Hello,

We are a marine ecology group at a coastal field station. We measure temperature and salinity by hand from a small boat, and we can't cover the bays often enough. We need a small torpedo-shaped autonomous underwater vehicle with a stand for the bench, two vehicles a year.

It should run on the surface from point to point by satellite position, at 1.2 m/s or more. There it stops, goes straight down to 25 m and up again with the propeller still, and reports by mobile phone network. The way down may take five minutes. On calm water the antennas must stand at least 150 mm clear. A mission lasts two hours on one charge, at an average of 60 W from 12 V. If it leaks, or its computer stops, it must come up by itself. Our bays are 50 m deep at most, and a vehicle lost there should come back dry inside.

Two people lift it over the side, so it may weigh 30 kg and be 1.6 m long. Somebody will grab it by the antennas: allow 250 N sideways. It lies on deck in salt and sun, at 5 to 45 °C. We want to charge it overnight without opening the hull, and to switch it off with a wet hand.

Please use what we have:
- our PC/104 computer, with boards of 90 x 96 mm stacked at 15.2 mm
- our 5 V probe, with a potted body 19 mm across, a 22 mm flange, and under 0.1 kg
- our nickel-cadmium packs of 12 V, 5 Ah and 1.5 kg, each with two bundles of five D cells end to end, 122 mm long

Parts and outside work should stay near 9,000 euros a vehicle, without our own items. A small general machine shop will build them. Its lathe takes work up to 500 mm long, and there is no money for moulds.

Kind regards

The designer's answer:

**What the bays ask of it**

1. **Load cases.** At 25 m the sea presses with 2.5 bar, and at 50 m with 5 bar. Two hours at 60 W take 120 Wh, which is two of the customer's packs.

2. **Weight has to change by half a kilogram.** To hold the antennas up, the vehicle must float with the pod and some 190 mm of mast in the air. That is 0.29 litre, or 0.3 kg of lift. To sink without the propeller it should be about 0.2 kg heavy.

**Going down with the propeller still**

3. **A piston tank.** A vertical thruster would push against 3 N of lift all the way down and stir the water beside the probe. Driving down on the fins needs the propeller. A 60 mm bore with 175 mm of stroke takes in 0.49 litre.

4. **Bore against force.** At 2.5 bar the piston needs 710 N. The gear motor gives 0.6 N m, times 3 in the gears. On a 3 mm lead at 30% efficiency that is 1,100 N. An 80 mm bore would need only 98 mm of stroke, but 1,260 N. At 30% the screw locks itself, so there is no brake. Two opposed guide rods take its 1.1 N m as a couple of 24 N. A thrust bearing carries the sea's push.

**Fitting packs and computer into a round hull**

5. **160 mm hull.** The packs' outermost cells reach 62 mm from the axis. A 140 mm hull with the same walls and gaps would leave a radius of 56 mm.

6. **A dry capsule inside the hull.** Boards fixed straight into the hull would be splashed by the first leak. An acrylic tube, 140 mm outside and 132 mm inside, holds packs, piston and boards on one deck, and everything slides out together. With its ends it is 764 mm long, too long for the lathe. The O-rings therefore seal in two short turned collars, cemented on.

7. **Sun on the deck.** The acrylic grows 0.045 mm a degree more than the steel tie rods. Springs of 30 N/mm under the rods' nuts hold 130 N at 5 °C and 184 N at 45 °C.

**A hull without moulds**

8. **Middle.** This is drawn aluminium tube with a 5 mm wall. At 5 bar it carries 8 MPa. A 3 mm wall would carry the pressure too, but would leave the mast's M24 x 1 thread under three turns.

9. **Nose and tail.** Moulded glass fibre needs two moulds for two vehicles a year, so the cost aim decides for printed nylon, sealed with epoxy. The nose has a 3.5 mm wall and six ring frames; the tail has 6 mm.

10. **Seams.** Turned PVC rings, bonded into the shells, carry two 3 mm O-rings each, squeezed by 18%. Four M4 screws hold each end.

**A mast that people grab**

11. Two identical PVC halves close round an aluminium spigot. 250 N at the pod makes 88 N m at the hull, or 83 MPa at the spigot's thread relief. In the stem it makes at most 31 MPa. The leads are potted in the spigot, so a broken mast doesn't flood the hull.

**Steering round a turning shaft**

12. At the hinges the tail is only 63 mm wide inside. Four servos, one for each flap, don't fit there, and the propeller's drive runs through the middle. Two servos sit further forward and drive by pushrods at 1:1. Bowed brass yokes join opposite flaps round the drive, one outside the other.

13. At 1.5 m/s and 30° a pair of flaps needs under 0.1 N m (about 3 N a flap, 14 mm behind the hinge). The servo is rated at 0.35 N m, which leaves room for the O-rings' drag.

14. **Propeller.** A geared motor gives 0.13 N m at 3,800 rpm to a 57 mm propeller, which I estimate to need 0.12 N m. A link with cross pins forgives misalignment. Two 688 ball bearings carry the shaft, and a mechanical seal keeps the sea out. The motor takes 72 W and gives 52 W. Its plate passes the other 20 W to an aluminium block through the skin.

**Power, leads and charging**

15. A knob on the tail, 22 mm across and fluted, works the main relay and so stops every drive. Four M12 connectors, none of which fits another's socket, join capsule and tail. The antenna leads run aft in a conduit that also keys the capsule.

16. Charging at 1 A can free about 9 litres of hydrogen an hour from twenty cells. With 600 litres of air an hour through the capsule it would stand near 1.5%, over the usual limit of 1%, a quarter of what can ignite. The charger must therefore work only while its pump sends 1,000 litres (the model's notes still say 600), which makes 0.9%, or 1,500 once the third pack asked for below is in, and the air way has to be tested at that greater flow. Two coin-slotted plugs low on the tail's starboard side open the socket and the air way.

**Trim**

17. Steel plates on studs set weight and level at both ends. The nose takes 1.9 kg. One 22 g shim moves the waterline by some 27 mm.

**Making**

- Nylon powder printing: shells, fins, flaps, propeller, conduit, mast foot, yoke holder. Fine seats are reamed; the others have room for scatter.
- Turning: rings, capsule lids, collars, ports, shafts, seal housing, piston. Fits that must run true come from one chucking.
- Milling: mast halves, yokes, gear case, bearing block, tank head.
- Laser cutting: deck, motor plate, pushrods, trim plates. Their screw holes are drilled or tapped afterwards where needed.
- Circuit boards: five, etched and soldered.
- Centre tube: sawn, with its ends ground out by 0.45 mm a side, so that they clean up in a drawn bore. At 850 mm it needs a longer machine than the shop's lathe.
- Cradles: routed plywood with rubber liners. They hold the lower fin 20 mm off the bench.
- Bought: motors, servos, lead screw, bearings, seals, hoses, connectors, modems, sensors.

**Assembly and service**

1. Bond sleeves, fins, tip insert, heat block, sea port and ring into the tail, and fasten the service and purge ports with their nuts. Bond the nose ring and stack the nose's plates.
2. Screw the mast's spigot to the tube, lay antenna and compass in the first half, pot the leads, close the second half and bond in the conduit.
3. Build motor, servos and yokes on the motor plate and slide it into the tail. Push the flap shafts in from outside and pin them.
4. Add the shaft unit, its cap and the propeller.
5. Press the bearings on the nut wheel before it enters the gear case. Finish the piston unit, and hang it and the packs under the deck.
6. Fix the chassis to the aft lid, slide the capsule tube over it and close the fore lid.
7. Close the nose, slide the capsule in from aft, plug in leads and hoses, and close the tail.

For service the tail draws back 100 mm on its leads' loops.

**Check against the brief**

- Length: met, 1,440 of 1,600 mm, over the propeller. Mass: met, 24.8 of 30 kg, trimmed, and within 25.8 kg with the cradles.
- 1.2 m/s: to be tested. I estimate 13 N of thrust against 11 N of drag at 1.5 m/s.
- Steering by satellite, reports by phone: to be tested. The receiver and modem are in the model, their software is still to be written.
- 25 m and back: to be tested. The piston's 1,100 N, at an assumed 30%, leaves 390 N over the sea's 710 N for the drag of its seals, which has to be measured. The printed shells are to be tested.
- Five minutes down: to be tested. About 0.12 m/s and 35 s of filling make just over four minutes.
- Antennas 150 mm clear: about 215 mm by volume, to be confirmed in the trim tank.
- Two hours: to be tested with new packs, missed with old or cold ones. 120 Wh at 60 W is exactly two hours, so old or cold packs will fall short, and so will a run at full speed, where the motor alone takes 72 W. Before release it needs a third pack, for some 130 mm and 3 kg more, both within your limits, with half as much charging air again and more contacts in the charging line, whose six serve only two packs.
- Comes up by itself: to be tested for a stopped computer, when the motion board should empty the tank. Partly missed for a leak, since 0.3 litre of water cancels the lift. From 50 m the piston needs 1,410 N, which is over its rating but under its peak of 2,200 N, so that is to be tested. There is no drop weight, so dead packs also leave it down. It must not dive before it has one, on a release of its own that works at a leak or when the supply fails under water. How much water the weight must outweigh, its place in the trim and its release have still to be worked out, and so have the longer hull's trim and the third pack's leads. The model still lacks this weight and its release, as well as the third pack, the added length for it and the extra charging contacts.
- Dry at 50 m: to be tested. The nylon tail is the part to watch.
- 250 N on the mast: to be tested when cool, missed in hot sun. The stresses are as above, but PVC loses strength when the sun heats it, and the joints are bonded. At 60 °C it keeps about half of its 50 MPa, less than the stem's 31 MPa, so the stem must first get thicker or stronger.
- 5 to 45 °C: met for the capsule's springs, 260 N at 5 °C against 135 N at the relief valve's 0.1 bar. The electronics are to be tested in the heat, and charging stops when a pack reaches 45 °C.
- Overnight charge: to be tested with all three packs at 1,500 litres of air an hour, and not to be used before. It takes about 7 hours, with the shells closed and the two plugs out. The charger and its air pump stay ashore and are still to be supplied.
- Switch: to be tried with a wet hand, as the torque it needs isn't known. Computer and probe: they fit, with room for 90 x 96 mm boards and a 19.5 mm hole for the 19 mm body. Packs: the 122 mm between their seats leaves no play, so the seats must be deepened.
- Cost: not costed, which has to be done against your 9,000 euros before release. Printed shells, drawn tube and bought drives serve it.

Two more weak spots stay open. The centre of gravity lies only 5 to 10 mm below that of buoyancy, so the propeller's torque heels the vehicle by 3 to 6°. The drop weight must sit low to lessen this. The aluminium has no anode, so scratches in its paint and anodising must be touched up, and tube and seal housing still need anodes.

design.py (build123d, millimetres) builds the pieces and their assembly, and ends with product, the parts list, where each made piece names the folder of its shop programs. Its other words: bodies: what moves as one, the first standing still; joins: how the copies of a body hold; joints: a tree, each at 0 in the pose drawn; holds_by: the pair that keeps a setting, or hand, or load; stops: copies that meet at the end of a range; loops: pins that close a linkage; couples: gears, screws, belts and cables; cables: drawn only; order: each copy with the way it comes from, and how far; show: about six seconds of the product at work; bends: pressed aside as the other moves; in_place: wound, tied or threaded where it sits; yearly: how many are made in a year; spec: the ratings, loads, sizes and flows of such a product; drives: what moves each axis; tools: tool points with their payload; balances: it walks, flies, swims or balances. Part 1 of 5:

FILE: design.py
"""Cormoran, a torpedo-shaped profiling AUV, in its two bench cradles. x runs aft from the nose tip, y to starboard."""

import functools
import math

from build123d import *


# ---------------------------------------------------------------- Sizes: outside
# Hull
AXIS_Z = 130
HULL_R, TUBE_WALL, TUBE_L = 80, 5, 850
NOSE_L, NOSE_WALL = 230, 3.5
BORE_R = HULL_R - TUBE_WALL
TAIL_X = NOSE_L + TUBE_L
SEAM, BOND, TIGHT = 0.5, 0.1, 0.01  # broken edge at a joint; bond line; interference of a pressed ring
QUARTERS = (0, 90, 180, 270)
FORE, AFT, PORT, STARBOARD, DOWN, UP = (-1, 0, 0), (1, 0, 0), (0, -1, 0), (0, 1, 0), (0, 0, -1), (0, 0, 1)
NOSE_FRAMES, FRAME_W, FRAME_H = (56, 86, 116, 146, 176, 206), 4, 9
TAIL_LINE = [(0, 80), (40, 79.5), (80, 76.5), (120, 71), (160, 62), (200, 50), (240, 37.5), (270, 28.5), (300, 19.5)]  # aft of the joint, radius
TAIL_L, TIP_R = TAIL_LINE[-1]
TAIL_SLOPE = 0.3
TAIL_WALL = 6

# Hull rings
HULL_SEAT_D, HULL_SEAT_L, SEAT_RUN_OUT = 150.9, 34, 2  # the tube's ends are ground out by 0.45 a side, so they clean up in a drawn bore that is 0.7 over
MOUTH_L, MOUTH_ANGLE = 2.5, 30  # it takes the O-rings, 152 across, with 0.9 to spare all round
EASE_D, EASE_TILT = 7.5, 8  # the screw holes are chamfered inside, through the tube's open end, and polished, so that the O-rings pass unharmed
RING_PLAY, RING_SPIGOT, RING_BOND_D, RING_BOND_L, SHELL_SEAT_D = 0.2, 32, 152.2, 20, 152.8
RING_D = HULL_SEAT_D - RING_PLAY
RING_GROOVES = (15.5, 22)  # from the seam
TAIL_RING_BORE, NOSE_RING_BORE = 110, 120
CORD, GROOVE_W, GROOVE_DEPTH = 3.5, 4.7, 2.8  # the depth counts from the bore that the O-ring seals
HULL_CORD, HULL_GROOVE_W, HULL_GROOVE_DEPTH = 3, 4, 2.45  # squeezed by 18%, and by 11% at the worst; greased, each grips with about 150 N
THIN_CORD, THIN_GROOVE_W, THIN_GROOVE_DEPTH = 1.5, 2, 1.2
HULL_SCREW_AT, HULL_SCREW_L, HULL_SCREW_SUNK = 8, 12, 0.2
HULL_INSERT_D, HULL_INSERT_L, HULL_INSERT_SUNK, HULL_THREAD = 6, 8, 0.3, 10
PRY_SLOT, PRY_AT = (10, 2), (135, 315)  # two screwdrivers lever a shell off its outer O-ring; the inner one then yields to the hand

# Leak probes. One lies wherever water gathers: in the nose, in the tail, and at each end of the tube's bilge and of the capsule
LEAK_PROBE, LEAK_LEAD_D = (8, 14, 2.5), 1.5
TAIL_LEAK, NOSE_LEAK = (1110, 72), (138, 68.5)  # their pads: station, and depth under the axis
SUMP_W, SUMP_DEPTH, SUMP_R = 16, 3, 70.2  # an upright slot across each ring's face, and the middle of the probe at its foot
LIMBER_W, LID_LIMBER, WEB_LIMBER, WEEP = 8, 72.5, 63, (3, -27.5)  # ways for the water: under the lids, through the nose's web, and out from behind the piston
NOSE_SOCKET, NOSE_PLUG, NOSE_PLUG_IN = (10, 6, 12), (7, 3.5, 12), 6

# Mast; rows are height over the axis, half chord, half thickness
MAST_X = 868
STEM_ROWS = [(82, 31, 20), (110, 28, 16.5), (150, 25, 13.5), (200, 22.5, 11.5), (260, 20.5, 9.5), (330, 19, 8.5), (398, 18, 8)]
POD_ROWS = [STEM_ROWS[-1], (403.5, 18.3, 8.3), (408.5, 19.7, 9.6), (412, 23.3, 12.8), (414, 29, 18.2), (415.5, 36, 24.5), (417.7, 43, 30.5), (421.3, 48.3, 35), (426.3, 51.3, 37.4),
            (432, 52, 38), (437.5, 51, 37.2), (442.3, 47.5, 34.6), (445.7, 42, 30.6), (447.9, 35, 25.5), (449.2, 27.5, 20), (450, 19, 13.9)]
MAST_FOOT_Z, FOOT_RIM = STEM_ROWS[0][0], 2
POD_Z, POD_ROOM, POD_ROOM_R = 432, (54, 19, 20), 3.5  # length, depth in each half, height
MAST_CHANNEL, MAST_SEAT_D, MAST_SEAT_TOP, MAST_SOCKET_D, MAST_SOCKET_TOP = 10, 16, 130, 28, 102
MAST_DOWEL_X, MAST_DOWEL_Z, MAST_DOWEL_D, MAST_DOWEL_L = 14, 170, 3, 10
MAST_DOWELS = [(side * x, z) for x, z in ((MAST_DOWEL_X, MAST_DOWEL_Z), (POD_ROOM[0] / 2 + 9, POD_Z)) for side in (-1, 1)]
SPIGOT_THREAD, SPIGOT_BORE, SPIGOT_L, SPIGOT_FLATS, SPIGOT_FLATS_L, POTTING_L = 24, 10, 46, 13, 10, 30
SPIGOT_PITCH, RELIEF = 1, (22.4, 2)  # M24 x 1, four turns in the wall; its relief's root and width. The thread bears 180 N m, and 250 N at the pod make 88
ANTENNA, ANTENNA_Z = (50, 2 * POD_ROOM[1] - 2 * BOND, 13), POD_Z + 3
COMPASS, COMPASS_X = (13, 20, 6), -17  # in the pod, 400 from the packs' currents and the steel
MAST_LEADS = [(-0.5, -3.4), (-0.5, -1.4), (-0.5, 0.6), (-0.5, 3)]  # the three antennas' and the compass', across the channel
CONDUIT_W, CONDUIT_WAY, CONDUIT_Z, CONDUIT_FLOOR, CONDUIT_NOSE, CONDUIT_TAIL = 20, 12, 70.9, 1, 12, 5  # carries them aft, and keys the capsule
ROOF_LEAD_Y = 5.1  # the forward leak probes' lead is bonded along the tube's roof, and joins them

# Fins and flaps; stations count aft from the hinge and out from the axis
HINGE_X, FIN_SPAN, FIN_T, FIN_EDGE = 1320, 110, 10, 1.2
FIN_ROOT, FIN_ROOT_LEAD, FIN_TIP_LEAD, FIN_TRAIL = 20, -60, -37, 32
FLAP_TOP, FLAP_FOOT, FLAP_GAP, FLAP_TRAVEL = 91, 41, 0.5, 30
FLAP_HEEL = [(7.6, 36.5), (FIN_TRAIL, 29)]  # the root follows the cone behind the sleeve
FLAP_PIN_AT, FLAP_PIN = 52, 2
FIN_TAB, FIN_TAB_W = [(-44, 48), (-16, 39.2)], 4  # ends of the tab's underside
SLEEVE_SEAT_D, SLEEVE_FLANGE_D, SLEEVE_IN, SLEEVE_SEAT, SLEEVE_TOP = 10, 14, 27, 35, 40
SLEEVE_D = SLEEVE_SEAT_D - BOND

# Tail tip and propeller
TIP_X = TAIL_X + TAIL_L
COLLAR_L, HOUSING_L, HOUSING_D, HOUSING_END_D, CAP_L, CAP_END_D = 5, 25, 38, 32, 11.5, 19
HOUSING_X = TIP_X + COLLAR_L
CAP_X = HOUSING_X + HOUSING_L
TIP_SCREW_R, TIP_SCREW_L, TIP_SCREW_SUNK, TIP_SCALLOP_D, TIP_THREAD = 14, 25, 5, 6.5, 6.5  # three hold the housing, their heads in scallops across the cap's seam
CAP_SCREW_R, CAP_SCREW_L, CAP_SCREW_SEAT, CAP_THREAD = 13, 8, 3, 6.5  # three between them hold the cap
PROP_X, PROP_HUB_D, PROP_HUB_L, PROP_PITCH, PROP_CLOCK, PROP_RAKE, PROP_EDGE = 1422, 13, 18, 55, 48, 0.1, 0.9
PROP_ROWS = [(4, 12, 3.4), (10, 20, 2.8), (16, 28, 2.3), (21, 32.5, 2), (24.5, 30, 1.7), (27, 21, 1.5), (28.5, 9, 1.2)]  # radius, chord, thickness

# Main switch
SWITCH_X, SWITCH_PAD_Z, SWITCH_PAD_D = 1123, 80.5, 38
GLAND_D, GLAND_H, KNOB_D, KNOB_H, KNOB_FLUTES, KNOB_FLUTE_D = 34, 6, 22, 12, 6, 6

# Cradles
CRADLE_X, CRADLE_W, CRADLE_T, CRADLE_RISE = (325, 1003), 200, 12, 8
CRADLE_FOOT, LINER_T = (40, 330, 9), 2
CRADLE_SCREWS, CRADLE_PILOT, CRADLE_SINK = (-75, 0, 75), (2.4, 22), (3.8, 7.4)

# ---------------------------------------------------------------- Sizes: inside the tail
GEAR_MOTOR_D, GEAR_MOTOR_CAN, GEAR_MOTOR_ENCODER, GEAR_MOTOR_PILOT, GEAR_MOTOR_PCD = 36, 57, 14, 22, 28
MOTOR_SHAFT_D, MOTOR_SHAFT_L, MOTOR_FLAT, MOTOR_FLAT_L = 8, 20, 7, 17
PROP_GEARBOX_L, PISTON_GEARBOX_L = 26, 33
PLATE_X, PLATE_T, PLATE_D, PLATE_SCREW_R, PLATE_LEDGE = 1236, 6, 104, 46, 13
HEAT_AT, HEAT_W, HEAT_THREAD = 225, 20, 9.5  # a block through the skin takes one of the plate's screws, and passes the motor's heat to the sea
HEAT_OUTLINE = [(0, 42), (16, 42), (20, 55.3), (0, 61)]  # aft of the plate, and out from the axis
CUP_D, CUP_L, CUP_SOCKET, CUP_SLOT, CUP_SCREW_AT, CUP_MOUTH, SLOT_MOUTH = 14, 21, 11, 8, 5, 1.5, 5
LINK_D, LINK_PIN, LINK_PIN_L, LINK_PIN_AT, LINK_FLOAT = 5, 2, 12, 5, 0.4
CUP_SLOT_W = LINK_PIN + 0.1  # the link's pins are solid, ground dowels
SHAFT_X, SHAFT_D, SHAFT_COLLAR_D, SHAFT_END_X, SHAFT_END_D = 1349, 8, 10, 1435, 6
PROP_PIN_X, SEAL_CLIP_GROOVE, SEAL_CLIP_T = 1429, 7, 0.9
SHAFT_BEARING, SHAFT_BEARINGS_X = (8, 16, 5, 10.6), (1361, 1384)  # 688: bore, outside, width, over the inner ring
WAVE_WASHER, WAVE_H = (12.8, 15.6, 0.2), 0.9  # bore, outside, sheet; its working height. It loads both bearings with 20 N, and leaves them 0.7 of float
WAVE_X = SHAFT_BEARINGS_X[1] + SHAFT_BEARING[2]
INSERT_D, INSERT_L, INSERT_BORE, INSERT_LIP, INSERT_MOUTH = 33, 22, 21, 3, 14.5
SEAT_X, SEAT_D, SEAT_L, SEAL_HEAD_D, SEAL_ROOM_D = 1393, 18, 5, 16, 20
HOUSING_GROOVE_X = 1378
CUPS_X = (PLATE_X + MOTOR_SHAFT_L - CUP_SOCKET, SHAFT_X + CUP_SOCKET)
LINK_X = CUPS_X[0] + CUP_SOCKET + LINK_FLOAT
LINK_L = SHAFT_X - LINK_FLOAT - LINK_X

FLAP_SHAFT_D, SQUARE, SQUARE_L, PLAY = 5, 4, 7, 0.05
SHAFT_POINT, SQUARE_MOUTH_D, SHOULDER_SUNK = 1.3, 6, 0.4  # a shaft's point finds its square from 1.8 off
PULLER, PULLER_DEPTH = 3, 6  # with its pin driven out, a screw in its outer end draws a shaft through the fin's tip
BUSH_D, BUSH_L, BUSH_FLANGE_D, BUSH_FLANGE_T = 7.5, 6, 9, 0.8
BUSH_BORE = FLAP_SHAFT_D + 0.1  # pressing and water close it by 0.08
YOKE_T, YOKE_STEP = 8, 18.8  # the rudder yoke lies inside this radius, the elevator yoke's hubs outside it
RUDDER_YOKE_IN, RUDDER_YOKE_BOW = 9, 14
ELEVATOR_YOKE_OUT, ELEVATOR_BOW, ELEVATOR_BOW_T, ELEVATOR_BOW_LEAN = 26, 21, 3, 225
CRANK, TILLER_T, TILLER_W = 12, 3, 10.4
SERVO_X, SERVO_Y = 1192, 33
SERVO_CASE, SERVO_EARS, SERVO_EAR_T, SERVO_HOLES, SERVO_UP, SERVO_DOWN, SERVO_AXIS = (40.4, 20), 54.5, 2.5, (49.5, 10), 10, 26.7, 10.1  # standard servo
SERVO_SPLINE, SERVO_COLLAR_H, HORN_TOP, HORN_T = 5.9, 1.6, 16.6, 3
SERVO_Z = HORN_TOP - YOKE_STEP
SERVO_MID = SERVO_CASE[0] / 2 - SERVO_AXIS
SERVO_SCREWS = [(SERVO_X + SERVO_MID + a * SERVO_HOLES[0] / 2, SERVO_Y + b * SERVO_HOLES[1] / 2) for a in (-1, 1) for b in (-1, 1)]
BRACKET_T, BRACKET_X, BRACKET_Y, BRACKET_SCREWS, BRACKET_THREAD = 6, 1172, (18.7, 47), (22.5, 43.5), 7
PUSHROD_L, PUSHROD_ANGLE = math.hypot(HINGE_X - SERVO_X, SERVO_Y), -math.degrees(math.atan2(SERVO_Y, HINGE_X - SERVO_X))
PUSHROD_T, PUSHROD_W, PUSHROD_EYE, PUSHROD_WINDOW = 2, 5, 8, (16, 9)
PIVOT_D, PIVOT_L, PIVOT_FLANGE_D, PIVOT_FLANGE_T, PIVOT_BORE, PIVOT_THREAD = 4.5, 2.3, 7, 0.7, 3.1, 4.5
PUSHROD_Z = -YOKE_STEP - (PIVOT_L + PUSHROD_T) / 2
CHANNELS = (0, -90)  # the elevator's linkage is the rudder's, turned about the hull's axis
HOLDER_GAP, HOLDER_HEAD_R, HOLDER_PIN, HOLDER_PIN_OUT = 0.5, 5, (3, 6), 2.5  # yokes and link hang on the holder until their shafts take them, and then run clear of it
HOLDER_ARM, HOLDER_ARM_H, HOLDER_KNEE, HOLDER_FOOT = (-22, -14, -8), 10, -30, (9, 9.5, 32)
HOLDER_FORK_X, HOLDER_FORK_Z, HOLDER_SCREWS, HOLDER_SCREW_L, HOLDER_PILOT = (-26, -20), (-22, -10.5, -5), [(-20, -12), (-20, 12)], 13, 2.3

PORTS_X, PORT_SEAT, PORT_BOSS_IN, PORT_D, PORT_FLANGE_D, PORT_FLANGE_T, SENSOR_L, SEAT_PLAY = 1135, 76, 64, 19, 22, 2, 20, 0.5
SEA_PORT_AT, PROBE_AT, PURGE_AT, SERVICE_AT = 150, 180, 210, 245  # degrees from the top, toward port
PRESSURE_X, PRESSURE_AT, PRESSURE_SUNK = 1166, 195, 3
# The service port holds the charging socket and the hull's vent; the purge port takes air to the capsule. Each is keyed by a hexagon, sealed by an O-ring and held by a nut
PLUGGED_PORTS = (SERVICE_AT, PURGE_AT)
SERVICE_IN, SERVICE_FLOOR, SERVICE_BOSS_IN, SERVICE_SEAT, SERVICE_TOP = TAIL_RING_BORE / 2, 59, 66, 72.5, 75.5  # what passes the tail ring passes their inner ends
SERVICE_D, SERVICE_NECK_D, SERVICE_FLATS, SERVICE_FLANGE_D, SERVICE_BOSS_D, SERVICE_GROOVE, SERVICE_VENT = 23, 20, 27, 30, 38, 69.2, (2, 60.3)
PORT_THREAD, PORT_THREAD_Z, PORT_PITCH, PORT_RELIEF, PORT_NUT = 22, (62.5, 66.5), 1, 1.5, (26, 2.5)  # M22 x 1
PLUG_BORE, PLUG_BORE_Z, PLUG_GROOVES, PLUG_THREAD, PLUG_THREAD_Z = 16, 67, (68.6, 71.8), 14, (62, 66)  # M14 x 1; a plug seals by two O-rings, and is only nipped up with a coin
PLUG_HEAD, PLUG_SLOT = (22, 3), (2.5, 1.6)
GLAND_SPIGOT_D, SWITCH_Z, SWITCH_BUSH, SWITCH_SHAFT_D, SWITCH_SHAFT_L, SWITCH_D, SWITCH_H = 28, 71, 8, 6, 24, 26, 14.5
GLAND_GROOVE_Z, KNOB_SCREW_AT, SWITCH_THREAD, SWITCH_PITCH = 83, 5, 10, 0.75
KNOB_Z = SWITCH_PAD_Z + GLAND_H + 0.3
KNOB_SOCKET = SWITCH_Z + SWITCH_SHAFT_L - KNOB_Z + 0.5
PIPE_THREAD, PIPE_PITCH, PIPE_L = 9.73, 0.907, 6  # G1/8 push-in fittings; in plastic they are tightened to 1.5 N m
HOSE_D, HOSE_BORE, HOSE_IN, FITTING_H, ELBOW_H, ELBOW_REACH = 6, 4, 17, 19, 14, 21
AIR_D, AIR_BORE, AIR_IN, AIR_FITTING_H, AIR_ELBOW_H, AIR_ELBOW_REACH = 4, 2.5, 15, 16.7, 13, 18.5  # the purge hose is thinner, so that the two can't be swapped

# ---------------------------------------------------------------- Sizes: capsule
# It keeps leak water off the electronics, to about 1 bar; the outer hull bears the sea's pressure
CAPSULE_D, CAPSULE_BORE, LID_D, LID_FLANGE, LID_SPIGOT, LID_GROOVE = 140, 132, 149, 10, 14, 4.5
CAPSULE_SEAT_D, CAPSULE_SEAT_L, CAPSULE_LEAD = 131, 20, (1, 3.5)  # cast tube is 2 out in its bore, so the O-rings seal in turned collars
LID_T, LID_SPIGOT_D = LID_FLANGE + LID_SPIGOT, CAPSULE_SEAT_D - 0.4
BUFFER_R, BUFFER_GAP = 67, 2.5  # four rubber buffers keep the capsule on the tail ring
FORE_LID_X = NOSE_L + RING_SPIGOT + BUFFER_GAP
AFT_LID_X = TAIL_X - RING_SPIGOT - LID_T
LID_FACE_X = AFT_LID_X + LID_T
CAPSULE_X = (FORE_LID_X + LID_FLANGE, AFT_LID_X + LID_SPIGOT)
CAPSULE_L = CAPSULE_X[1] - CAPSULE_X[0] - 2 * CAPSULE_SEAT_L
CONDUIT_X = (MAST_X - 2 * CONDUIT_NOSE, LID_FACE_X - 1)
TIE_Y, TIE_L, TIE_IN = 50, 760, 8
TIES = [(-TIE_Y, 0), (TIE_Y, 0)]
# The acrylic grows 0.045 a degree more than the rods, so their blind nuts slide in the fore lid on O-rings, over springs: 150 N each, 125 at 2 C and 195 at 52 C
SPRING_WIRE, SPRING_D, SPRING_COILS, SPRING_FREE, SPRING_L, SPRING_SEAT = 2.5, 18, 3, 23, 18, 11  # places count from the lid's inner face
TIE_BORE, TIE_NUT_IN, TIE_GROOVE, TIE_THREAD, TIE_FLANGE_T, TIE_HEX = 12, 1, 4.5, 20, 2, (13, 14.5, 6)  # hexagon: flats, corners, height
VALVE_THREAD, VALVE_PITCH, VALVE_L = 8, 1, 16  # in the fore lid's middle

# Aft lid's fittings
SOCKETS, SOCKET_THREAD, SOCKET_L, SOCKET_FACE, PLUG_L, PLUG_REACH = [(38, 22), (13, 25), (-13, 25), (-38, 22)], 16, 15, 4, 55, 8.5  # M12 sockets, M16 x 1.5
COMPASS_SOCKET, SMALL_THREAD, SMALL_PITCH, SMALL_FLANGE, SMALL_L, SMALL_PLUG_L = (24, 40), 10, 0.75, (13, 3), 12, 33  # M8 sockets, M10 x 0.75
JACKS_Y, JACK_Z, JACK_D, JACK_PLUG_L, COAX_D = (-9, 0, 9), 40, 6, 14, 1.8
KEYWAY_W, KEYWAY_R, LEAD_POCKET_R, LEAD_POCKET_DEPTH, LEAD_POCKET_Z = CONDUIT_W + 1, 2, 6, 7, 48
LID_NOTCH, HOSE_AT, AIR_AT, AIR_HOLE, DOWEL_D, DOWEL_IN = 70.3, (-40, -24), (24, -4), 10, 4, 6
LID_DOWEL_R, LID_DOWEL_ANGLE, LID_DOWEL_D, LID_DOWEL_IN, LID_DOWEL_OUT, LID_DOWEL_POINT = 61, -45, 6, 12, 26, (2, 12)  # it finds the tail from 3.5 degrees off, before the O-rings grip
LID_DOWEL_HOLE, LID_DOWEL_MOUTH = 7, 10
STUD_D, STUD_HEAD_D, STUD_HEAD_T, STRAP_SUNK, STRAP_THREAD = 14, 17, 3, 1, 6.5
STRAP_T, STRAP_W, STRAP_R, STRAP_TAIL, STRAP_LEG, STRAP_LIP, STRAP_BENDS = 0.5, 12, 1.5, 5, 24, 6, (82.3, 25)

# Chassis
DECK_Z, DECK_T, DECK_W, DECK_SCREW_Y, DECK_THREAD = 10, 3, 126, 58, 8
DECK_X = (295, AFT_LID_X - 0.5)
BULKHEAD_R, BULKHEAD_T, END_T = 64.75, 8, 8
END_R, END_KEEL = 62.5, -61.5  # the end bulkhead leaves room for a leak probe under it, and for its lead round the rim
CELL_D, PACK_L, PACK_Z, PACK_SEAT = 33, 122, -14, 4  # two bundles of five D cells in a pack
PACK_CELLS = [(y, PACK_Z) for y in (-CELL_D, CELL_D)] + [(y, PACK_Z - CELL_D * math.sin(math.radians(60))) for y in (CELL_D / 2, -CELL_D / 2)]
PACK_PITCH = PACK_L + 2 * (BULKHEAD_T - PACK_SEAT)
PACKS_X = [DECK_X[0] + k * PACK_PITCH for k in (0, 1)]
END_X = AFT_LID_X - END_T

# Trim. Plates and 1 mm shims lie low at both ends and set weight and level in the trial tank: the nose's lift out through its ring;
# with the capsule open, the aft ones slide off their studs and drop out in the 12.5 between these and the piston's motor
TRIM_T, SHIM_PLATE_T, HOSE_HOLE = 10, 1, 18
TRIM_R, TRIM_TOP, TRIM_SLOT, TRIM_STUDS, TRIM_COUNT, TRIM_SHIMS, TRIM_STUD_L = 64.5, -15, (22, -56.5), [(-22, -46), (22, -46)], 6, 4, 90
WEIGHT_R, WEIGHT_TOP, WEIGHT_STUDS, WEIGHT_COUNT, WEIGHT_SHIMS, WEIGHT_STUD_L = 59.5, -23, [(-26, -39), (26, -39)], 8, 6, 130
WEIGHT_CLOCK = -18  # the nose's stack is turned to port, against the piston's motor
WEB_X, WEB_T, WEB_BOSS, WEB_INSERT = 130, 8, (16, 16), (7, 12)  # the web in the nose that carries the studs

# Ballast piston; places across count from its own axis
TANK_Z, TANK_BORE, TANK_D, STROKE = -26, 60, 65, 175
HEAD_X, HEAD_T, HEAD_W, HEAD_SPIGOT, HEAD_GROOVE = 560, 16, 68, 10, 2.5
HEAD_PORT_Y, HEAD_PORT_D, HEAD_PORT_DEPTH = -22, 5, 14.5
PISTON_L, PISTON_GROOVES, END_GAP = 23, (4, 14.3), 0.5
PISTON_X = HEAD_X + HEAD_T + HEAD_SPIGOT + END_GAP
TANK_L = HEAD_SPIGOT + PISTON_L + STROKE + 2 * END_GAP
BLOCK_T, BLOCK_SEAT, CASE_T, CASE_ROOM = 14, 3, 35, 14
BLOCK_X = HEAD_X + HEAD_T + TANK_L - BLOCK_SEAT
CASE_X = BLOCK_X + BLOCK_T
TANK_RODS, TANK_ROD_L, TANK_ROD_IN = [(y, z) for y in (-26, 26) for z in (-26, 26)], 250, 10
CASE_DOWELS, CASE_VENT, BLOCK_VENT = [(-40, 14), (12, -33)], (-19, -14), (0, 21)
MODULE, WHEEL_TEETH, PINION_TEETH, FACE_W, GEAR_GAP, PINION_HUB = 1, 54, 18, 10, 2, (15, 6)
CENTRES, BACKLASH = MODULE * (WHEEL_TEETH + PINION_TEETH) / 2, 0.08
WHEEL_BEARING, WHEEL_SHOULDER_D, SHIM_T, THRUST_H, THRUST_WASHER_T = (17, 30, 7, 21.2), 20, 1, 9, 3.2  # 6903 and 51103
WHEEL_X, WHEEL_L, NUT_L = CASE_X - WHEEL_BEARING[2], 32, 15
WHEEL_FLOAT = 0.3  # end play ahead of the fore bearing, so that the tank rods never close through the balls
THRUST_X = CASE_X + CASE_ROOM + WHEEL_BEARING[2] + SHIM_T
MOTOR_WALL, WHEEL_ROOM_D, PINION_ROOM_D = 7, MODULE * WHEEL_TEETH + 5, GEAR_MOTOR_D + 2
PISTON_MOTOR_X = CASE_X + CASE_ROOM + MOTOR_WALL
SPINDLE_D, SPINDLE_PITCH, SPINDLE_END_D, SPINDLE_IN, PISTON_THREAD = 12, 3, 8, 16, 18  # Tr12 x 3
ARM_X, ARM_T, GUIDE_Z, GUIDE_D, GUIDE_IN, MAGNET_AT = CASE_X + CASE_T + 1, 8, 24, 8, 12, (-13, 22)
GUIDES, FORK_REACH = [(0, GUIDE_Z), (0, -GUIDE_Z)], 3.5  # two opposed rods take the screw's torque as a couple, 24 N each, and put no side force on the spindle
SPINDLE_L = ARM_X - PISTON_X - PISTON_L
GUIDE_X = CASE_X + CASE_T - GUIDE_IN
GUIDE_L = AFT_LID_X - 1 - GUIDE_X
ARM_HUB_R, MAGNET, REED, REED_SCREW_Y = 9, (6, 3), (23, 14, 6), -24
REEDS_X = (ARM_X + 13, ARM_X + STROKE - 5)
HOSE_Y = -HEAD_W / 2 - ELBOW_H

# Electronics; each board by its middle and its length
BOARD_T, BOARD_W, BOARD_INSET, STANDOFF_H, STACK_H = 1.6, 80, 4, 6, 15.2
DECK_TOP = DECK_Z + DECK_T
BOARD_Z = DECK_TOP + STANDOFF_H
BOARDS = {"Position": (340, 72), "Power": (444, 80), "Capture": (808, 68), "Motion": (892, 84), "Driver": (970, 52)}
STACK_X, STACK_SIZE, STACK_HOLES = 668, (95.9, 90.2), [(42.9, -40), (42.9, 40), (-42.9, 37.5), (-42.9, -36.2)]  # PC/104
STACK_BUS = (36.5, 0.64)  # the middle of PC/104's J1, whose rows lie 0.4 and 0.5 inch from the edge
UPPER_Z = BOARD_Z + BOARD_T + STACK_H
DISK_X, DISK, DISK_HOLES = 562, (100, 70, 9.5), [(x, y) for x in (-40.6, 36) for y in (-30.9, 30.9)]  # 2.5 inch drive
TRAY, TRAY_WINDOW, TRAY_HOLES = (DISK[0], 88), (60, 48), [(x, y) for x in (-25, 25) for y in (-39.5, 39.5)]
TRAY_TOP = BOARD_Z + DECK_T
MODEM_X, MODEM_Y, MODEM, MODEM_EARS, MODEM_EAR_T, MODEM_HOLES = 746, 21, (32, 36, 12), 48, 2, (-20.5, 20.5)
GPS_AT, MODULE_SIZE, MODULE_RISE, MODULE_HEADER_X = (-16, -17), 27, 2.5, 11
GROMMETS, GROMMET_HOLE, GROMMET_BORE = [(386, 0), (502, 0), (939, 20), (939, -20)], 20, 17.5  # the leads' plugs pass them
PLUG_H, TOP_PLUG_H = 3.4, 7  # from a board's face to the middle of a lying socket, and to the mouth of an upright one
EDGE_PLUGS = {  # keyed sockets at the boards' edges: board, edge, place along it
    "position bus": ("Position", STARBOARD, 14), "position compass": ("Position", STARBOARD, -14),
    "fore pack": ("Power", FORE, 0), "aft pack": ("Power", AFT, 0), "power driver": ("Power", STARBOARD, 22), "power motion": ("Power", STARBOARD, 4),
    "power stack": ("Power", PORT, 18), "power switch": ("Power", PORT, -1.5), "fore thermistor": ("Power", FORE, -28), "aft thermistor": ("Power", AFT, 20),
    "stack bus fore": ("Stack", FORE, 22), "stack power": ("Stack", FORE, -22),
    "capture bus": ("Capture", PORT, -12), "capture probe": ("Capture", PORT, 12), "capture analogue": ("Capture", STARBOARD, 0),
    "motion bus": ("Motion", STARBOARD, -27), "motion power": ("Motion", STARBOARD, -13.5), "motion servos": ("Motion", STARBOARD, 2), "motion driver": ("Motion", STARBOARD, 18),
    "motion pressure": ("Motion", PORT, -12), "motion encoder": ("Motion", PORT, 12),
    "driver signal": ("Driver", STARBOARD, -12), "driver power": ("Driver", STARBOARD, 8), "driver motor": ("Driver", AFT, 24)}
TOP_PLUGS = {  # upright sockets: board, and place on it
    "stack bus aft": ("Stack", 29.8, 20), "stack radio": ("Stack", 29.8, 5), "stack bus B": ("Stack", 29.8, -20),
    "motion piston": ("Motion", 30, 27.5), "motion counter": ("Motion", 22, -1), "motion reeds": ("Motion", 22, -16.25), "motion leak": ("Motion", -22, -13)}
LANE_REACH, LANE_TILTS = 15, (-22, -5, 12, 29, 46, 63)  # the harness runs in a fan of lanes beside the boards

# ---------------------------------------------------------------- Standard sizes
PITCH = {2.5: 0.45, 3: 0.5, 4: 0.7, 6: 1, 8: 1.25}
FINE_PITCH = 1.5
CLEAR = {2.5: 2.7, 3: 3.4, 4: 4.5, 6: 6.6}
KEY = {2.5: 2, 3: 2.5, 4: 3, 6: 5}
CAP_HEAD = {2.5: 4.5, 3: 5.5, 4: 7, 6: 10}
NUT = {4: (7, 3.2), 6: (10, 5.2)}
RACEWAY = 0.5  # its depth in a ball bearing's inner ring
BASE = (Align.CENTER, Align.CENTER, Align.MIN)


# ---------------------------------------------------------------- Features, used inside a builder
def boss(d, z0, z1, *places, mode=Mode.ADD):
    """A round from z0 to z1, on the axis or at each place."""
    with Locations(*(places or [(0, 0)])):
        with Locations((0, 0, z0)):
            Cylinder(d / 2, z1 - z0, align=BASE, mode=mode)


def hole(d, z0, z1, *places):
    boss(d, z0, z1, *places, mode=Mode.SUBTRACT)


def block(x, y, z, mode=Mode.ADD):
    """A box between three pairs of limits."""
    with Locations([(sum(x) / 2, sum(y) / 2, sum(z) / 2)]):
        Box(x[1] - x[0], y[1] - y[0], z[1] - z[0], mode=mode)


def mouth(at, way):
    """Where a hole begins, and the way out of it."""
    return Plane(at, z_dir=way).location


def tapped(m, depth, *mouths):
    """Blind threads, with the core drilled two pitches further."""
    hole(m, -depth, 0.01, *mouths)
    hole(round(m - PITCH[m] + 0.01, 1), -depth - 2 * PITCH[m], 0, *mouths)


def funnel(d, outside, *mouths):
    """A 90 degree countersink on a hole of d."""
    rise = (outside - d) / 2
    with Locations(*mouths):
        with Locations((0, 0, -rise)):
            Cone(d / 2, outside / 2, rise, align=BASE, mode=Mode.SUBTRACT)


def countersunk(m, depth, *mouths, head=2.24):
    """Clearance holes for 90 degree heads, flush with the mouth."""
    hole(CLEAR[m], -depth, 0, *mouths)
    hole(head * m, 0, 1, *mouths)
    funnel(CLEAR[m], head * m, *mouths)


def groove(root, z, width):
    """An outside groove from z."""
    with Locations((0, 0, z)):
        ring = Cylinder(root / 2 + 10, width, align=BASE, mode=Mode.PRIVATE) - Cylinder(root / 2, width, align=BASE, mode=Mode.PRIVATE)
    add(ring, mode=Mode.SUBTRACT)


def lead_in(piece, size, *rims):
    """Chamfers the rims about the z axis that are given as (diameter, z)."""
    circles = piece.edges().filter_by(GeomType.CIRCLE)
    chamfer([e for e in circles for d, z in rims if abs(2 * e.radius - d) < 0.01 and (e.arc_center - Vector(0, 0, z)).length < 0.01], size)


def hexagon(flats, z0, z1, mode=Mode.ADD):
    with BuildSketch(Plane.XY.offset(z0)) as outline:
        RegularPolygon(flats / 2, 6, major_radius=False)
    extrude(outline.sketch, z1 - z0, mode=mode)


def milled_hexagon(flats, corners, z0, z1):
    """Six flats on a round that is a little short of their corners."""
    with BuildSketch(Plane.XY.offset(z0)) as outline:
        RegularPolygon(flats / 2, 6, major_radius=False)
        Circle(corners / 2, mode=Mode.INTERSECT)
    extrude(outline.sketch, z1 - z0)


def polygon(plane, *corners):
    with BuildSketch(plane) as outline:
        Polygon(*corners, align=None)
    return outline.sketch


def polar(r, angles):
    return [(r * math.cos(math.radians(a)), r * math.sin(math.radians(a))) for a in angles]


def out_of_hull(z, angle, r):
    """A mouth on a piece whose z runs along the hull, at an angle from the top toward port."""
    return Pos(0, 0, z) * Rot(0, 0, angle) * Rot(-90, 0, 0) * Pos(0, 0, r)


def gear_outline(teeth):
    """Involute teeth at 20 degrees, one of them centred on +x."""
    pitch_r = MODULE * teeth / 2
    base_r, root_r, tip_r = pitch_r * math.cos(math.radians(20)), pitch_r - 1.25 * MODULE, pitch_r + MODULE
    involute = lambda r: math.tan(math.acos(base_r / r)) - math.acos(base_r / r)
    half = lambda r: math.degrees((math.pi * MODULE / 2 - BACKLASH) / (2 * pitch_r) + involute(pitch_r) - involute(max(r, base_r)))
    radii = (root_r, pitch_r - 0.2 * MODULE, tip_r)
    with BuildSketch() as outline:
        with BuildLine():
            for k in range(teeth):
                up, down, after = ([polar(r, [360 * n / teeth + side * half(r)])[0] for r in radii] for n, side in ((k, -1), (k, 1), (k + 1, -1)))
                ThreePointArc(*up)
                Line(up[2], down[2])
                ThreePointArc(*down)
                Line(down[0], after[0])
        make_face()
    return outline.sketch


# ---------------------------------------------------------------- Outer hull
def pry_slots(seam, angles):
    with Locations(*[out_of_hull(seam, a, HULL_R) for a in angles]):
        Box(PRY_SLOT[0], 2 * PRY_SLOT[1], 2 * TUBE_WALL, mode=Mode.SUBTRACT)


def weight_mouths():
    return [Rot(0, 0, WEIGHT_CLOCK) * mouth((*p, WEB_X), (0, 0, 1)) for p in WEIGHT_STUDS]


def leak_pad(z, r):
    with Locations(out_of_hull(z, PROBE_AT, r)):
        Box(LEAK_PROBE[1] + 2, LEAK_PROBE[0] + 2, 3, align=BASE)


def make_nose_shell():
    inside = lambda z: (HULL_R - NOSE_WALL) * math.sqrt(1 - ((NOSE_L - z) / (NOSE_L - NOSE_WALL)) ** 2)
    with BuildPart() as shell:
        with BuildSketch(Plane.XZ):
            with Locations((0, NOSE_L)):
                Ellipse(HULL_R, NOSE_L)
                Ellipse(HULL_R - NOSE_WALL, NOSE_L - NOSE_WALL, mode=Mode.SUBTRACT)
            for z in NOSE_FRAMES:
                with Locations((round(inside(z) - FRAME_H), z)):
                    Rectangle(FRAME_H + 2.5, FRAME_W, align=(Align.MIN, Align.MIN))
            Rectangle(HULL_R, NOSE_L, align=(Align.MIN, Align.MIN), mode=Mode.INTERSECT)
            with Locations((HULL_R, NOSE_L)):
                Rectangle(SEAM * math.sqrt(2), SEAM * math.sqrt(2), rotation=45, mode=Mode.SUBTRACT)
        revolve(axis=Axis.Z)
        hole(SHELL_SEAT_D, NOSE_L - RING_BOND_L, NOSE_L)
        pry_slots(NOSE_L, PRY_AT)
        # web for the trim plates, with bosses for the inserts of their studs
        with BuildSketch(Plane.XY.offset(WEB_X).rotated((0, 0, WEIGHT_CLOCK))) as web:
            Circle(round(inside(WEB_X) + 0.5))
            with Locations((0, WEIGHT_TOP)):
                Rectangle(2 * HULL_R, HULL_R, align=(Align.CENTER, Align.MIN), mode=Mode.SUBTRACT)
        extrude(web.sketch, -WEB_T)
        boss(WEB_BOSS[0], -WEB_BOSS[1], 0, *weight_mouths())
        hole(WEB_INSERT[0], -WEB_INSERT[1] - 1.5, 0, *weight_mouths())
        hole(LIMBER_W, WEB_X - WEB_T, WEB_X, (0, -WEB_LIMBER))
        leak_pad(*NOSE_LEAK)
    return shell.part


def tail_outline(inset=0.0):
    """Half the tail's section, so far under its skin."""
    line = [(r - inset, z) for z, r in TAIL_LINE]
    with BuildSketch(Plane.XZ) as outline:
        with BuildLine():
            Spline(*line, tangents=[(0, 1), (-TAIL_SLOPE, 1)])
            Polyline(line[-1], (0, TAIL_L), (0, 0), line[0])
        make_face()
    return outline.sketch


def tab_outline(play):
    (x0, r0), (x1, r1) = FIN_TAB
    return [(x0 - play, r0 - play), (x1 + play, r1 - play), (x1 + play, r1 + 8), (x0 - play, r0 + 8)]


def port_mouths(*angles, r=0):
    return [out_of_hull(PORTS_X - TAIL_X, a, r) for a in angles]


def lengthwise(place):
    """At a mouth in the tail's skin: the plane whose x runs aft and whose y points out."""
    return Plane(place * Rot(0, 0, -90) * Plane.XZ.location)


def plate_screws():
    """The three that go into inserts, then the heat block's."""
    return polar(PLATE_SCREW_R, [HEAT_AT + 180 + a for a in QUARTERS])


def make_tail_shell():
    hinge, seat = HINGE_X - TAIL_X, PLATE_X + PLATE_T - TAIL_X
    sleeves, heat = [out_of_hull(hinge, a, 0) for a in QUARTERS], lengthwise(out_of_hull(seat, HEAT_AT, 0))
    bonded = [*port_mouths(SEA_PORT_AT, PROBE_AT), out_of_hull(PRESSURE_X - TAIL_X, PRESSURE_AT, -PRESSURE_SUNK)]
    plugged, switch = port_mouths(*PLUGGED_PORTS), out_of_hull(SWITCH_X - TAIL_X, 0, 0)
    with BuildPart() as shell:
        revolve(tail_outline(), Axis.Z)
        revolve(tail_outline(TAIL_WALL), Axis.Z, mode=Mode.SUBTRACT)
        hole(SHELL_SEAT_D, 0, RING_BOND_L)
        lead_in(shell, SEAM, (2 * HULL_R, 0))
        pry_slots(0, PRY_AT)
        # ledge and pilot for the motor plate, with bosses for its inserts
        revolve(polygon(Plane.XZ, (PLATE_D / 2 + 0.7, seat - 5), (PLATE_D / 2 + 7, seat - 5), (PLATE_D / 2 + 2, seat + PLATE_LEDGE), (PLATE_D / 2 - 4, seat + PLATE_LEDGE),
                        (PLATE_D / 2 - 4, seat), (PLATE_D / 2 + 0.2, seat), (PLATE_D / 2 + 0.2, seat - 4)), Axis.Z)
        boss(11, seat, seat + PLATE_LEDGE, *plate_screws()[:3])
        hole(5, seat, seat + 10, *plate_screws()[:3])
        # collar and wedge-shaped window for the heat block
        length, foot = HEAT_OUTLINE[2][0], HEAT_OUTLINE[0][1]
        extrude(polygon(heat, (0, foot + 2), (length + 4, foot + 2), (length + 4, PLATE_D / 2), (0, PLATE_D / 2)), HEAT_W / 2 + 4, both=True)
        with BuildSketch(heat) as window:
            Polygon(*HEAT_OUTLINE, align=None)
            with Locations((0, HEAT_OUTLINE[2][1])):
                Rectangle(length, 10, align=(Align.MIN, Align.MIN))
            offset(amount=2 * BOND, kind=Kind.INTERSECTION)
        extrude(window.sketch, HEAT_W / 2 + 2 * BOND, both=True, mode=Mode.SUBTRACT)
        # seat for the tip insert
        boss(INSERT_D + 5, TAIL_L - INSERT_L, TAIL_L - 10)
        hole(INSERT_D + SEAT_PLAY, TAIL_L - INSERT_L - 1, TAIL_L)
        # flap sleeves and fin tabs
        boss(SLEEVE_SEAT_D + 6, SLEEVE_IN, SLEEVE_SEAT - 1.5, *sleeves)
        hole(SLEEVE_SEAT_D, SLEEVE_IN - 1, SLEEVE_TOP, *sleeves)
        hole(SLEEVE_FLANGE_D + SEAT_PLAY, SLEEVE_SEAT, SLEEVE_TOP + 2, *sleeves)
        for place in sleeves:
            extrude(polygon(lengthwise(place), *tab_outline(2 * BOND)), FIN_TAB_W / 2 + 2 * BOND, both=True, mode=Mode.SUBTRACT)
        # sea port and sensors, flush in the underside
        boss(PORT_D + SEAT_PLAY + 9, PORT_BOSS_IN, PORT_SEAT - 1.5, *bonded)
        hole(PORT_D + SEAT_PLAY, PORT_BOSS_IN - 1, HULL_R, *bonded)
        hole(PORT_FLANGE_D + SEAT_PLAY, PORT_SEAT, HULL_R + 1, *bonded)
        # service and purge ports: a bore for the O-ring, under a pocket for the hexagon
        boss(SERVICE_BOSS_D, SERVICE_BOSS_IN, PORT_SEAT - 1.5, *plugged)
        hole(SERVICE_D, SERVICE_BOSS_IN - 1, HULL_R, *plugged)
        funnel(SERVICE_D, SERVICE_D + 1.2, *port_mouths(*PLUGGED_PORTS, r=SERVICE_SEAT))
        with BuildSketch(*port_mouths(*PLUGGED_PORTS, r=SERVICE_SEAT)) as pockets:
            RegularPolygon((SERVICE_FLATS + SEAT_PLAY) / 2, 6, major_radius=False, rotation=90)
        extrude(pockets.sketch, HULL_R - SERVICE_SEAT, mode=Mode.SUBTRACT)
        # pads for the leak probe and the main switch
        leak_pad(TAIL_LEAK[0] - TAIL_X, TAIL_LEAK[1])
        boss(SWITCH_PAD_D, SWITCH_Z, SWITCH_PAD_Z, switch)
        hole(GLAND_SPIGOT_D + SEAT_PLAY, SWITCH_Z - 1, SWITCH_PAD_Z, switch)
    return shell.part


def seat_line():
    """The bore of the tube's end behind its mouth: radius, and place from the seam."""
    return [(HULL_SEAT_D / 2, MOUTH_L), (HULL_SEAT_D / 2, HULL_SEAT_L), (BORE_R, HULL_SEAT_L + SEAT_RUN_OUT)]


def inner_screw_mouths():
    return [out_of_hull(z, a, HULL_SEAT_D / 2 - 0.6) * Rot(180 + way * EASE_TILT, 0, 0) for z, way in ((HULL_SCREW_AT, 1), (TUBE_L - HULL_SCREW_AT, -1)) for a in QUARTERS]


def make_centre_tube():
    fore = [(0, 0), (HULL_SEAT_D / 2 + MOUTH_L * math.tan(math.radians(MOUTH_ANGLE)), 0), *seat_line(), (0, HULL_SEAT_L + SEAT_RUN_OUT)]
    with BuildPart() as tube:  # anodised all over under its paint, seats and countersinks too; the screws go in with jointing compound
        boss(2 * HULL_R, 0, TUBE_L)
        hole(2 * BORE_R, 0, TUBE_L)
        for end in (fore, [(r, TUBE_L - z) for r, z in fore[::-1]]):
            revolve(polygon(Plane.XZ, *end), Axis.Z, mode=Mode.SUBTRACT)
        countersunk(4, TUBE_WALL + 1, *[out_of_hull(z, a, HULL_R - HULL_SCREW_SUNK) for z in (HULL_SCREW_AT, TUBE_L - HULL_SCREW_AT) for a in QUARTERS])
        funnel(CLEAR[4] - 1, EASE_D, *inner_screw_mouths())
        hole(SPIGOT_THREAD, BORE_R - 2, HULL_R + 1, out_of_hull(MAST_X - NOSE_L, 0, 0))
    return tube.part


def insert_mouths():
    return [out_of_hull(HULL_SCREW_AT, a, RING_D / 2) for a in QUARTERS]


def hull_ring(piece, bore):
    """What both rings share: z runs from the seam into the tube."""
    boss(RING_BOND_D, -RING_BOND_L, 0)
    boss(RING_D, 0, RING_SPIGOT)
    hole(bore, -RING_BOND_L, RING_SPIGOT)
    lead_in(piece, 1, (RING_D, RING_SPIGOT), (RING_BOND_D, -RING_BOND_L), (bore, -RING_BOND_L), (bore, RING_SPIGOT))
    for z in RING_GROOVES:
        groove(HULL_SEAT_D - 2 * HULL_GROOVE_DEPTH, z, HULL_GROOVE_W)
    tapped(HULL_INSERT_D, HULL_THREAD, *insert_mouths())
    block((-SUMP_W / 2, SUMP_W / 2), (-HULL_R, HULL_R), (RING_SPIGOT - SUMP_DEPTH, RING_SPIGOT), Mode.SUBTRACT)


def make_nose_ring():
    with BuildPart() as ring:
        hull_ring(ring, NOSE_RING_BORE)
    return ring.part


def lid_dowel_at():
    return polar(LID_DOWEL_R, [LID_DOWEL_ANGLE])[0]

def dowel_mouth():
    """On the tail ring, which faces the lid."""
    y, z = lid_dowel_at()
    return mouth((-y, z, RING_SPIGOT), (0, 0, 1))


def make_tail_ring():
    with BuildPart() as ring:
        hull_ring(ring, TAIL_RING_BORE)
        hole(LID_DOWEL_HOLE, -LID_DOWEL_OUT - 1, 0, dowel_mouth())
        funnel(LID_DOWEL_HOLE, LID_DOWEL_MOUTH, dowel_mouth())
    return ring.part


def make_conduit():
    """x counts from the mast, z from the hull's axis."""
    (fore, aft), half = (x - MAST_X for x in CONDUIT_X), CONDUIT_W / 2
    side = [(fore + CONDUIT_NOSE, half), (aft - CONDUIT_TAIL, half), (aft, CONDUIT_WAY / 2 + 1)]
    with BuildPart() as conduit:  # pointed fore and tapered aft, to find the keyways of the lids
        extrude(polygon(Plane.XY.offset(CONDUIT_Z), (fore, 0), *[(x, -y) for x, y in side], *side[::-1]), BORE_R - CONDUIT_Z)
        chamfer(conduit.edges().filter_by(Axis.X).group_by(Axis.Z)[0], 0.7)
        Cylinder(BORE_R - BOND, 4 * aft, rotation=(0, 90, 0), mode=Mode.INTERSECT)
        block((-SPIGOT_BORE / 2, aft), (-CONDUIT_WAY / 2, CONDUIT_WAY / 2), (CONDUIT_Z + CONDUIT_FLOOR, BORE_R), Mode.SUBTRACT)
        block((fore, 0), (2 * ROOF_LEAD_Y - CONDUIT_WAY / 2, CONDUIT_WAY / 2), (CONDUIT_Z + CONDUIT_FLOOR, BORE_R), Mode.SUBTRACT)
        block((aft - LID_FLANGE, aft), (-CONDUIT_WAY / 2, CONDUIT_WAY / 2), (CONDUIT_Z, BORE_R), Mode.SUBTRACT)  # here the leads drop into the aft lid's pocket
    return conduit.part


def nose_plate(thickness):
    with BuildPart() as plate:
        with BuildSketch() as outline:
            Circle(WEIGHT_R)
            with Locations((0, WEIGHT_TOP)):
                Rectangle(2 * WEIGHT_R, 2 * WEIGHT_R, align=(Align.CENTER, Align.MIN), mode=Mode.SUBTRACT)
            fillet(outline.vertices(), 3)
        extrude(amount=thickness)
        hole(CLEAR[6], 0, thickness, *WEIGHT_STUDS)
    return plate.part


def make_nose_weight():
    return nose_plate(TRIM_T)


def make_nose_shim():
    return nose_plate(SHIM_PLATE_T)


# ---------------------------------------------------------------- Mast
@functools.cache
def mast_skin():
    """The half of the mast on the +y side; z counts from the hull's axis."""
    with BuildPart() as skin:
        for rows in (STEM_ROWS, POD_ROWS):
            for z, chord, thick in rows:
                with BuildSketch(Plane.XY.offset(z)):
                    with BuildLine():
                        arc = EllipticalCenterArc((0, 0), chord, thick, start_angle=0, arc_size=180)
                        Line(arc @ 1, arc @ 0)
                    make_face()
            loft()
    return skin.part


def make_mast_half():
    length, depth, height = POD_ROOM
    with BuildPart() as half:
        add(mast_skin())
        with BuildSketch(Plane.XZ):
            with Locations((0, POD_Z)):
                RectangleRounded(length, height, POD_ROOM_R)
        extrude(amount=-depth, mode=Mode.SUBTRACT)
        hole(MAST_CHANNEL, MAST_FOOT_Z, POD_Z)
        hole(MAST_SEAT_D, MAST_FOOT_Z, MAST_SEAT_TOP)
        with Locations((0, 0, MAST_SEAT_TOP)):
            Sphere(MAST_SEAT_D / 2, rotation=(0, 0, -90), mode=Mode.SUBTRACT)
        with BuildSketch(Plane.YZ) as socket:  # for the spigot's collar; it ends in the ball mill's radius
            with Locations((0, MAST_FOOT_Z)):
                Rectangle(MAST_SOCKET_D / 2, MAST_SOCKET_TOP + MAST_SEAT_D / 2 - MAST_FOOT_Z, align=(Align.MIN, Align.MIN))
            fillet(socket.vertices().group_by(Axis.Y)[-1].sort_by(Axis.X)[-1], MAST_SEAT_D / 2)
        revolve(socket.sketch.rotate(Axis.Z, 180), Axis.Z, mode=Mode.SUBTRACT)
        hole(MAST_DOWEL_D + BOND, -MAST_DOWEL_L / 2 - 0.5, 0, *[mouth((x, 0, z), (0, -1, 0)) for x, z in MAST_DOWELS])
    return half.part


def make_mast_foot():
    _, chord, thick = STEM_ROWS[0]
    with BuildPart() as foot:
        for z, rim in ((HULL_R - 4, 2 * FOOT_RIM), (MAST_FOOT_Z, FOOT_RIM / 4)):
            with BuildSketch(Plane.XY.offset(z)):
                Ellipse(chord + rim, thick + rim)
        loft()
        Cylinder(HULL_R, 4 * chord, rotation=(0, 90, 0), mode=Mode.SUBTRACT)
        hole(SPIGOT_THREAD + 0.4, BORE_R, MAST_FOOT_Z)
    return foot.part


def make_mast_spigot():
    top, d, collar = MAST_FOOT_Z + SPIGOT_L, MAST_SEAT_D - 2 * BOND, MAST_SOCKET_D - 2 * BOND
    with BuildPart() as spigot:
        boss(SPIGOT_THREAD, BORE_R, MAST_FOOT_Z)
        boss(collar, MAST_FOOT_Z, MAST_SOCKET_TOP)
        with Locations((0, 0, MAST_SOCKET_TOP)):
            Cone(collar / 2, d / 2, (collar - d) / 2, align=BASE)
        boss(d, MAST_SOCKET_TOP, top)
        hole(SPIGOT_BORE, BORE_R, top)
        lead_in(spigot, 0.5, (d, top), (SPIGOT_BORE, top), (SPIGOT_THREAD, BORE_R))
        lead_in(spigot, 2, (SPIGOT_BORE, BORE_R))
        groove(RELIEF[0], MAST_FOOT_Z - RELIEF[1], RELIEF[1])
        for side in (-1, 1):  # spanner flats
            block(sorted((side * SPIGOT_FLATS / 2, side * d)), (-d, d), (top - SPIGOT_FLATS_L, top), Mode.SUBTRACT)
    return spigot.part


# ---------------------------------------------------------------- Fins and flaps: x aft from the hinge, z out from the hull's axis
def make_fin():
    with BuildPart() as fin:
        for z, lead in ((FIN_ROOT, FIN_ROOT_LEAD), (FIN_SPAN, FIN_TIP_LEAD)):
            with BuildSketch(Plane.XY.offset(z)):
                with BuildLine():
                    EllipticalCenterArc((0, 0), -lead, FIN_T / 2, start_angle=90, arc_size=180)
                    Polyline((0, -FIN_T / 2), (FIN_TRAIL, -FIN_EDGE / 2), (FIN_TRAIL, FIN_EDGE / 2), (0, FIN_T / 2))
                make_face()
        loft()
        block((-FIN_T / 2 - FLAP_GAP, FIN_TRAIL + 1), (-FIN_T, FIN_T), (0, FLAP_TOP + FLAP_GAP), Mode.SUBTRACT)
        hole(SLEEVE_FLANGE_D + 2 * FLAP_GAP, 0, SLEEVE_TOP + FLAP_GAP)
        revolve(Pos(TAIL_X - HINGE_X, 0, 0) * Rot(0, 90, 0) * tail_outline(-BOND), Axis.X, mode=Mode.SUBTRACT)
        extrude(polygon(Plane.XZ, *tab_outline(0)), FIN_TAB_W / 2, both=True)
        hole(FLAP_SHAFT_D + 0.2, FLAP_TOP, FIN_SPAN)
    return fin.part


def make_flap():
    (x0, r0), (x1, r1) = FLAP_HEEL
    with BuildPart() as flap:
        with BuildSketch(Plane.XY.offset(r1)):
            Circle(FIN_T / 2)
            Polygon((0, -FIN_T / 2), (FIN_TRAIL, -FIN_EDGE / 2), (FIN_TRAIL, FIN_EDGE / 2), (0, FIN_T / 2), align=None)
        extrude(amount=FLAP_TOP - r1)
        extrude(polygon(Plane.XZ, (-FIN_T, r1 - 1), (x1, r1 - 1), (x1, r1), (x0, r0), (x0, FLAP_FOOT), (-FIN_T, FLAP_FOOT)), FIN_T, both=True, mode=Mode.SUBTRACT)
        hole(FLAP_SHAFT_D + 0.2, r1, FLAP_TOP)
        hole(FLAP_PIN, -FIN_T, FIN_T, mouth((0, 0, FLAP_PIN_AT), (0, 1, 0)))
    return flap.part


def flap_shaft(yoke):
    d, top, inner_end = FLAP_SHAFT_D - PLAY, FIN_SPAN - 0.2, yoke - SHOULDER_SUNK - SQUARE_L
    with BuildPart() as shaft:
        boss(d, inner_end, top)
        lead_in(shaft, 0.4, (d, top))
        lead_in(shaft, SHAFT_POINT, (d, inner_end))
        with BuildSketch(Plane.XY.offset(inner_end)):
            Circle(d)
            Rectangle(SQUARE - PLAY, SQUARE - PLAY, mode=Mode.SUBTRACT)
        extrude(amount=SQUARE_L, mode=Mode.SUBTRACT)
        hole(FLAP_PIN, -d, d, mouth((0, 0, FLAP_PIN_AT), (0, 1, 0)))
        tapped(PULLER, PULLER_DEPTH, mouth((0, 0, top), UP))
    return shaft.part


def make_rudder_shaft():
    return flap_shaft(YOKE_STEP)


def make_elevator_shaft():
    return flap_shaft(ELEVATOR_YOKE_OUT)


def make_flap_sleeve():
    with BuildPart() as sleeve:
        boss(SLEEVE_D, SLEEVE_IN, SLEEVE_SEAT)
        boss(SLEEVE_FLANGE_D, SLEEVE_SEAT, SLEEVE_TOP)
        hole(FLAP_SHAFT_D + 0.2, SLEEVE_IN, SLEEVE_TOP)
        hole(BUSH_D, SLEEVE_TOP - BUSH_L - THIN_GROOVE_W, SLEEVE_TOP)  # the O-ring lies under the bush
        lead_in(sleeve, 0.3, (SLEEVE_D, SLEEVE_IN), (SLEEVE_FLANGE_D, SLEEVE_TOP), (BUSH_D, SLEEVE_TOP))
    return sleeve.part


def make_flap_bush():
    with BuildPart() as bush:
        boss(BUSH_D + 0.06, -BUSH_L, 0)
        boss(BUSH_FLANGE_D, 0, BUSH_FLANGE_T)
        hole(BUSH_BORE, -BUSH_L, BUSH_FLANGE_T)
        lead_in(bush, 0.3, (BUSH_D + 0.06, -BUSH_L), (BUSH_BORE, BUSH_FLANGE_T))
    return bush.part


def square_hole(z0, z1, turn=0):
    with Locations((0, 0, z0)):
        Box(SQUARE, SQUARE, z1 - z0, rotation=(0, 0, turn), align=BASE, mode=Mode.SUBTRACT)


def yoke_squares(reach, turn=0):
    square_hole(-reach, reach, turn)
    funnel(SQUARE, SQUARE_MOUTH_D, *[mouth((0, 0, way * reach), (0, 0, way)) for way in (-1, 1)])


def make_rudder_yoke():
    half, inside = YOKE_T / 2, RUDDER_YOKE_IN
    with BuildPart() as yoke:  # bowed to starboard round the drive link; its lower arm is the tiller
        with BuildSketch(Plane.YZ) as outline:
            Polygon((-half, -YOKE_STEP), (CRANK + half, -YOKE_STEP), (CRANK + half, -inside), (RUDDER_YOKE_BOW, -inside / 2), (RUDDER_YOKE_BOW, inside), (half, YOKE_STEP), (-half, YOKE_STEP), align=None)
            fillet(outline.vertices().filter_by(lambda v: abs(v.Y) < YOKE_STEP - 1), 6)
            RectangleRounded(2 * inside, 2 * inside, half, mode=Mode.SUBTRACT)
        extrude(amount=half, both=True)
        yoke_squares(YOKE_STEP)
        tapped(3, PIVOT_THREAD, mouth((0, CRANK, -YOKE_STEP), (0, 0, -1)))
    return yoke.part


def elevator_yoke_outline():
    with BuildSketch(Plane.XZ) as outline:
        Circle(ELEVATOR_YOKE_OUT)
        Circle(ELEVATOR_BOW, mode=Mode.SUBTRACT)
        Rectangle(4 * ELEVATOR_YOKE_OUT, 4 * ELEVATOR_YOKE_OUT, align=(Align.MIN, Align.CENTER), mode=Mode.INTERSECT)
        hub = [(-YOKE_T / 2, YOKE_STEP), (YOKE_T / 2, YOKE_STEP), *polar(ELEVATOR_BOW, [50]), *polar(ELEVATOR_YOKE_OUT - 1, [70]), (0, ELEVATOR_YOKE_OUT), (-YOKE_T / 2, ELEVATOR_YOKE_OUT)]
        Polygon(*hub, align=None)
        Polygon(*[(x, -z) for x, z in hub[::-1]], align=None)
        fillet(outline.vertices().filter_by(lambda v: abs(math.hypot(v.X, v.Y) - ELEVATOR_BOW) < 0.01), 8)
    return outline.sketch


def make_elevator_yoke():
    half = YOKE_T / 2
    with BuildPart() as yoke:  # swings round the rudder yoke, like the outer ring of a gimbal
        extrude(elevator_yoke_outline(), half, both=True)
        for side in (-1, 1):
            block((half, ELEVATOR_YOKE_OUT), sorted((side * ELEVATOR_BOW_T / 2, side * half)), (-ELEVATOR_YOKE_OUT, ELEVATOR_YOKE_OUT), Mode.SUBTRACT)
        yoke_squares(ELEVATOR_YOKE_OUT, 45)
    return yoke.part


def make_tiller():
    with BuildPart() as tiller:
        with BuildSketch():
            with Locations((0, CRANK / 2)):
                SlotCenterToCenter(CRANK, TILLER_W, rotation=90)
        extrude(amount=TILLER_T)
        square_hole(0, TILLER_T)
        hole(3, 0, TILLER_T, (0, CRANK))
    return tiller.part
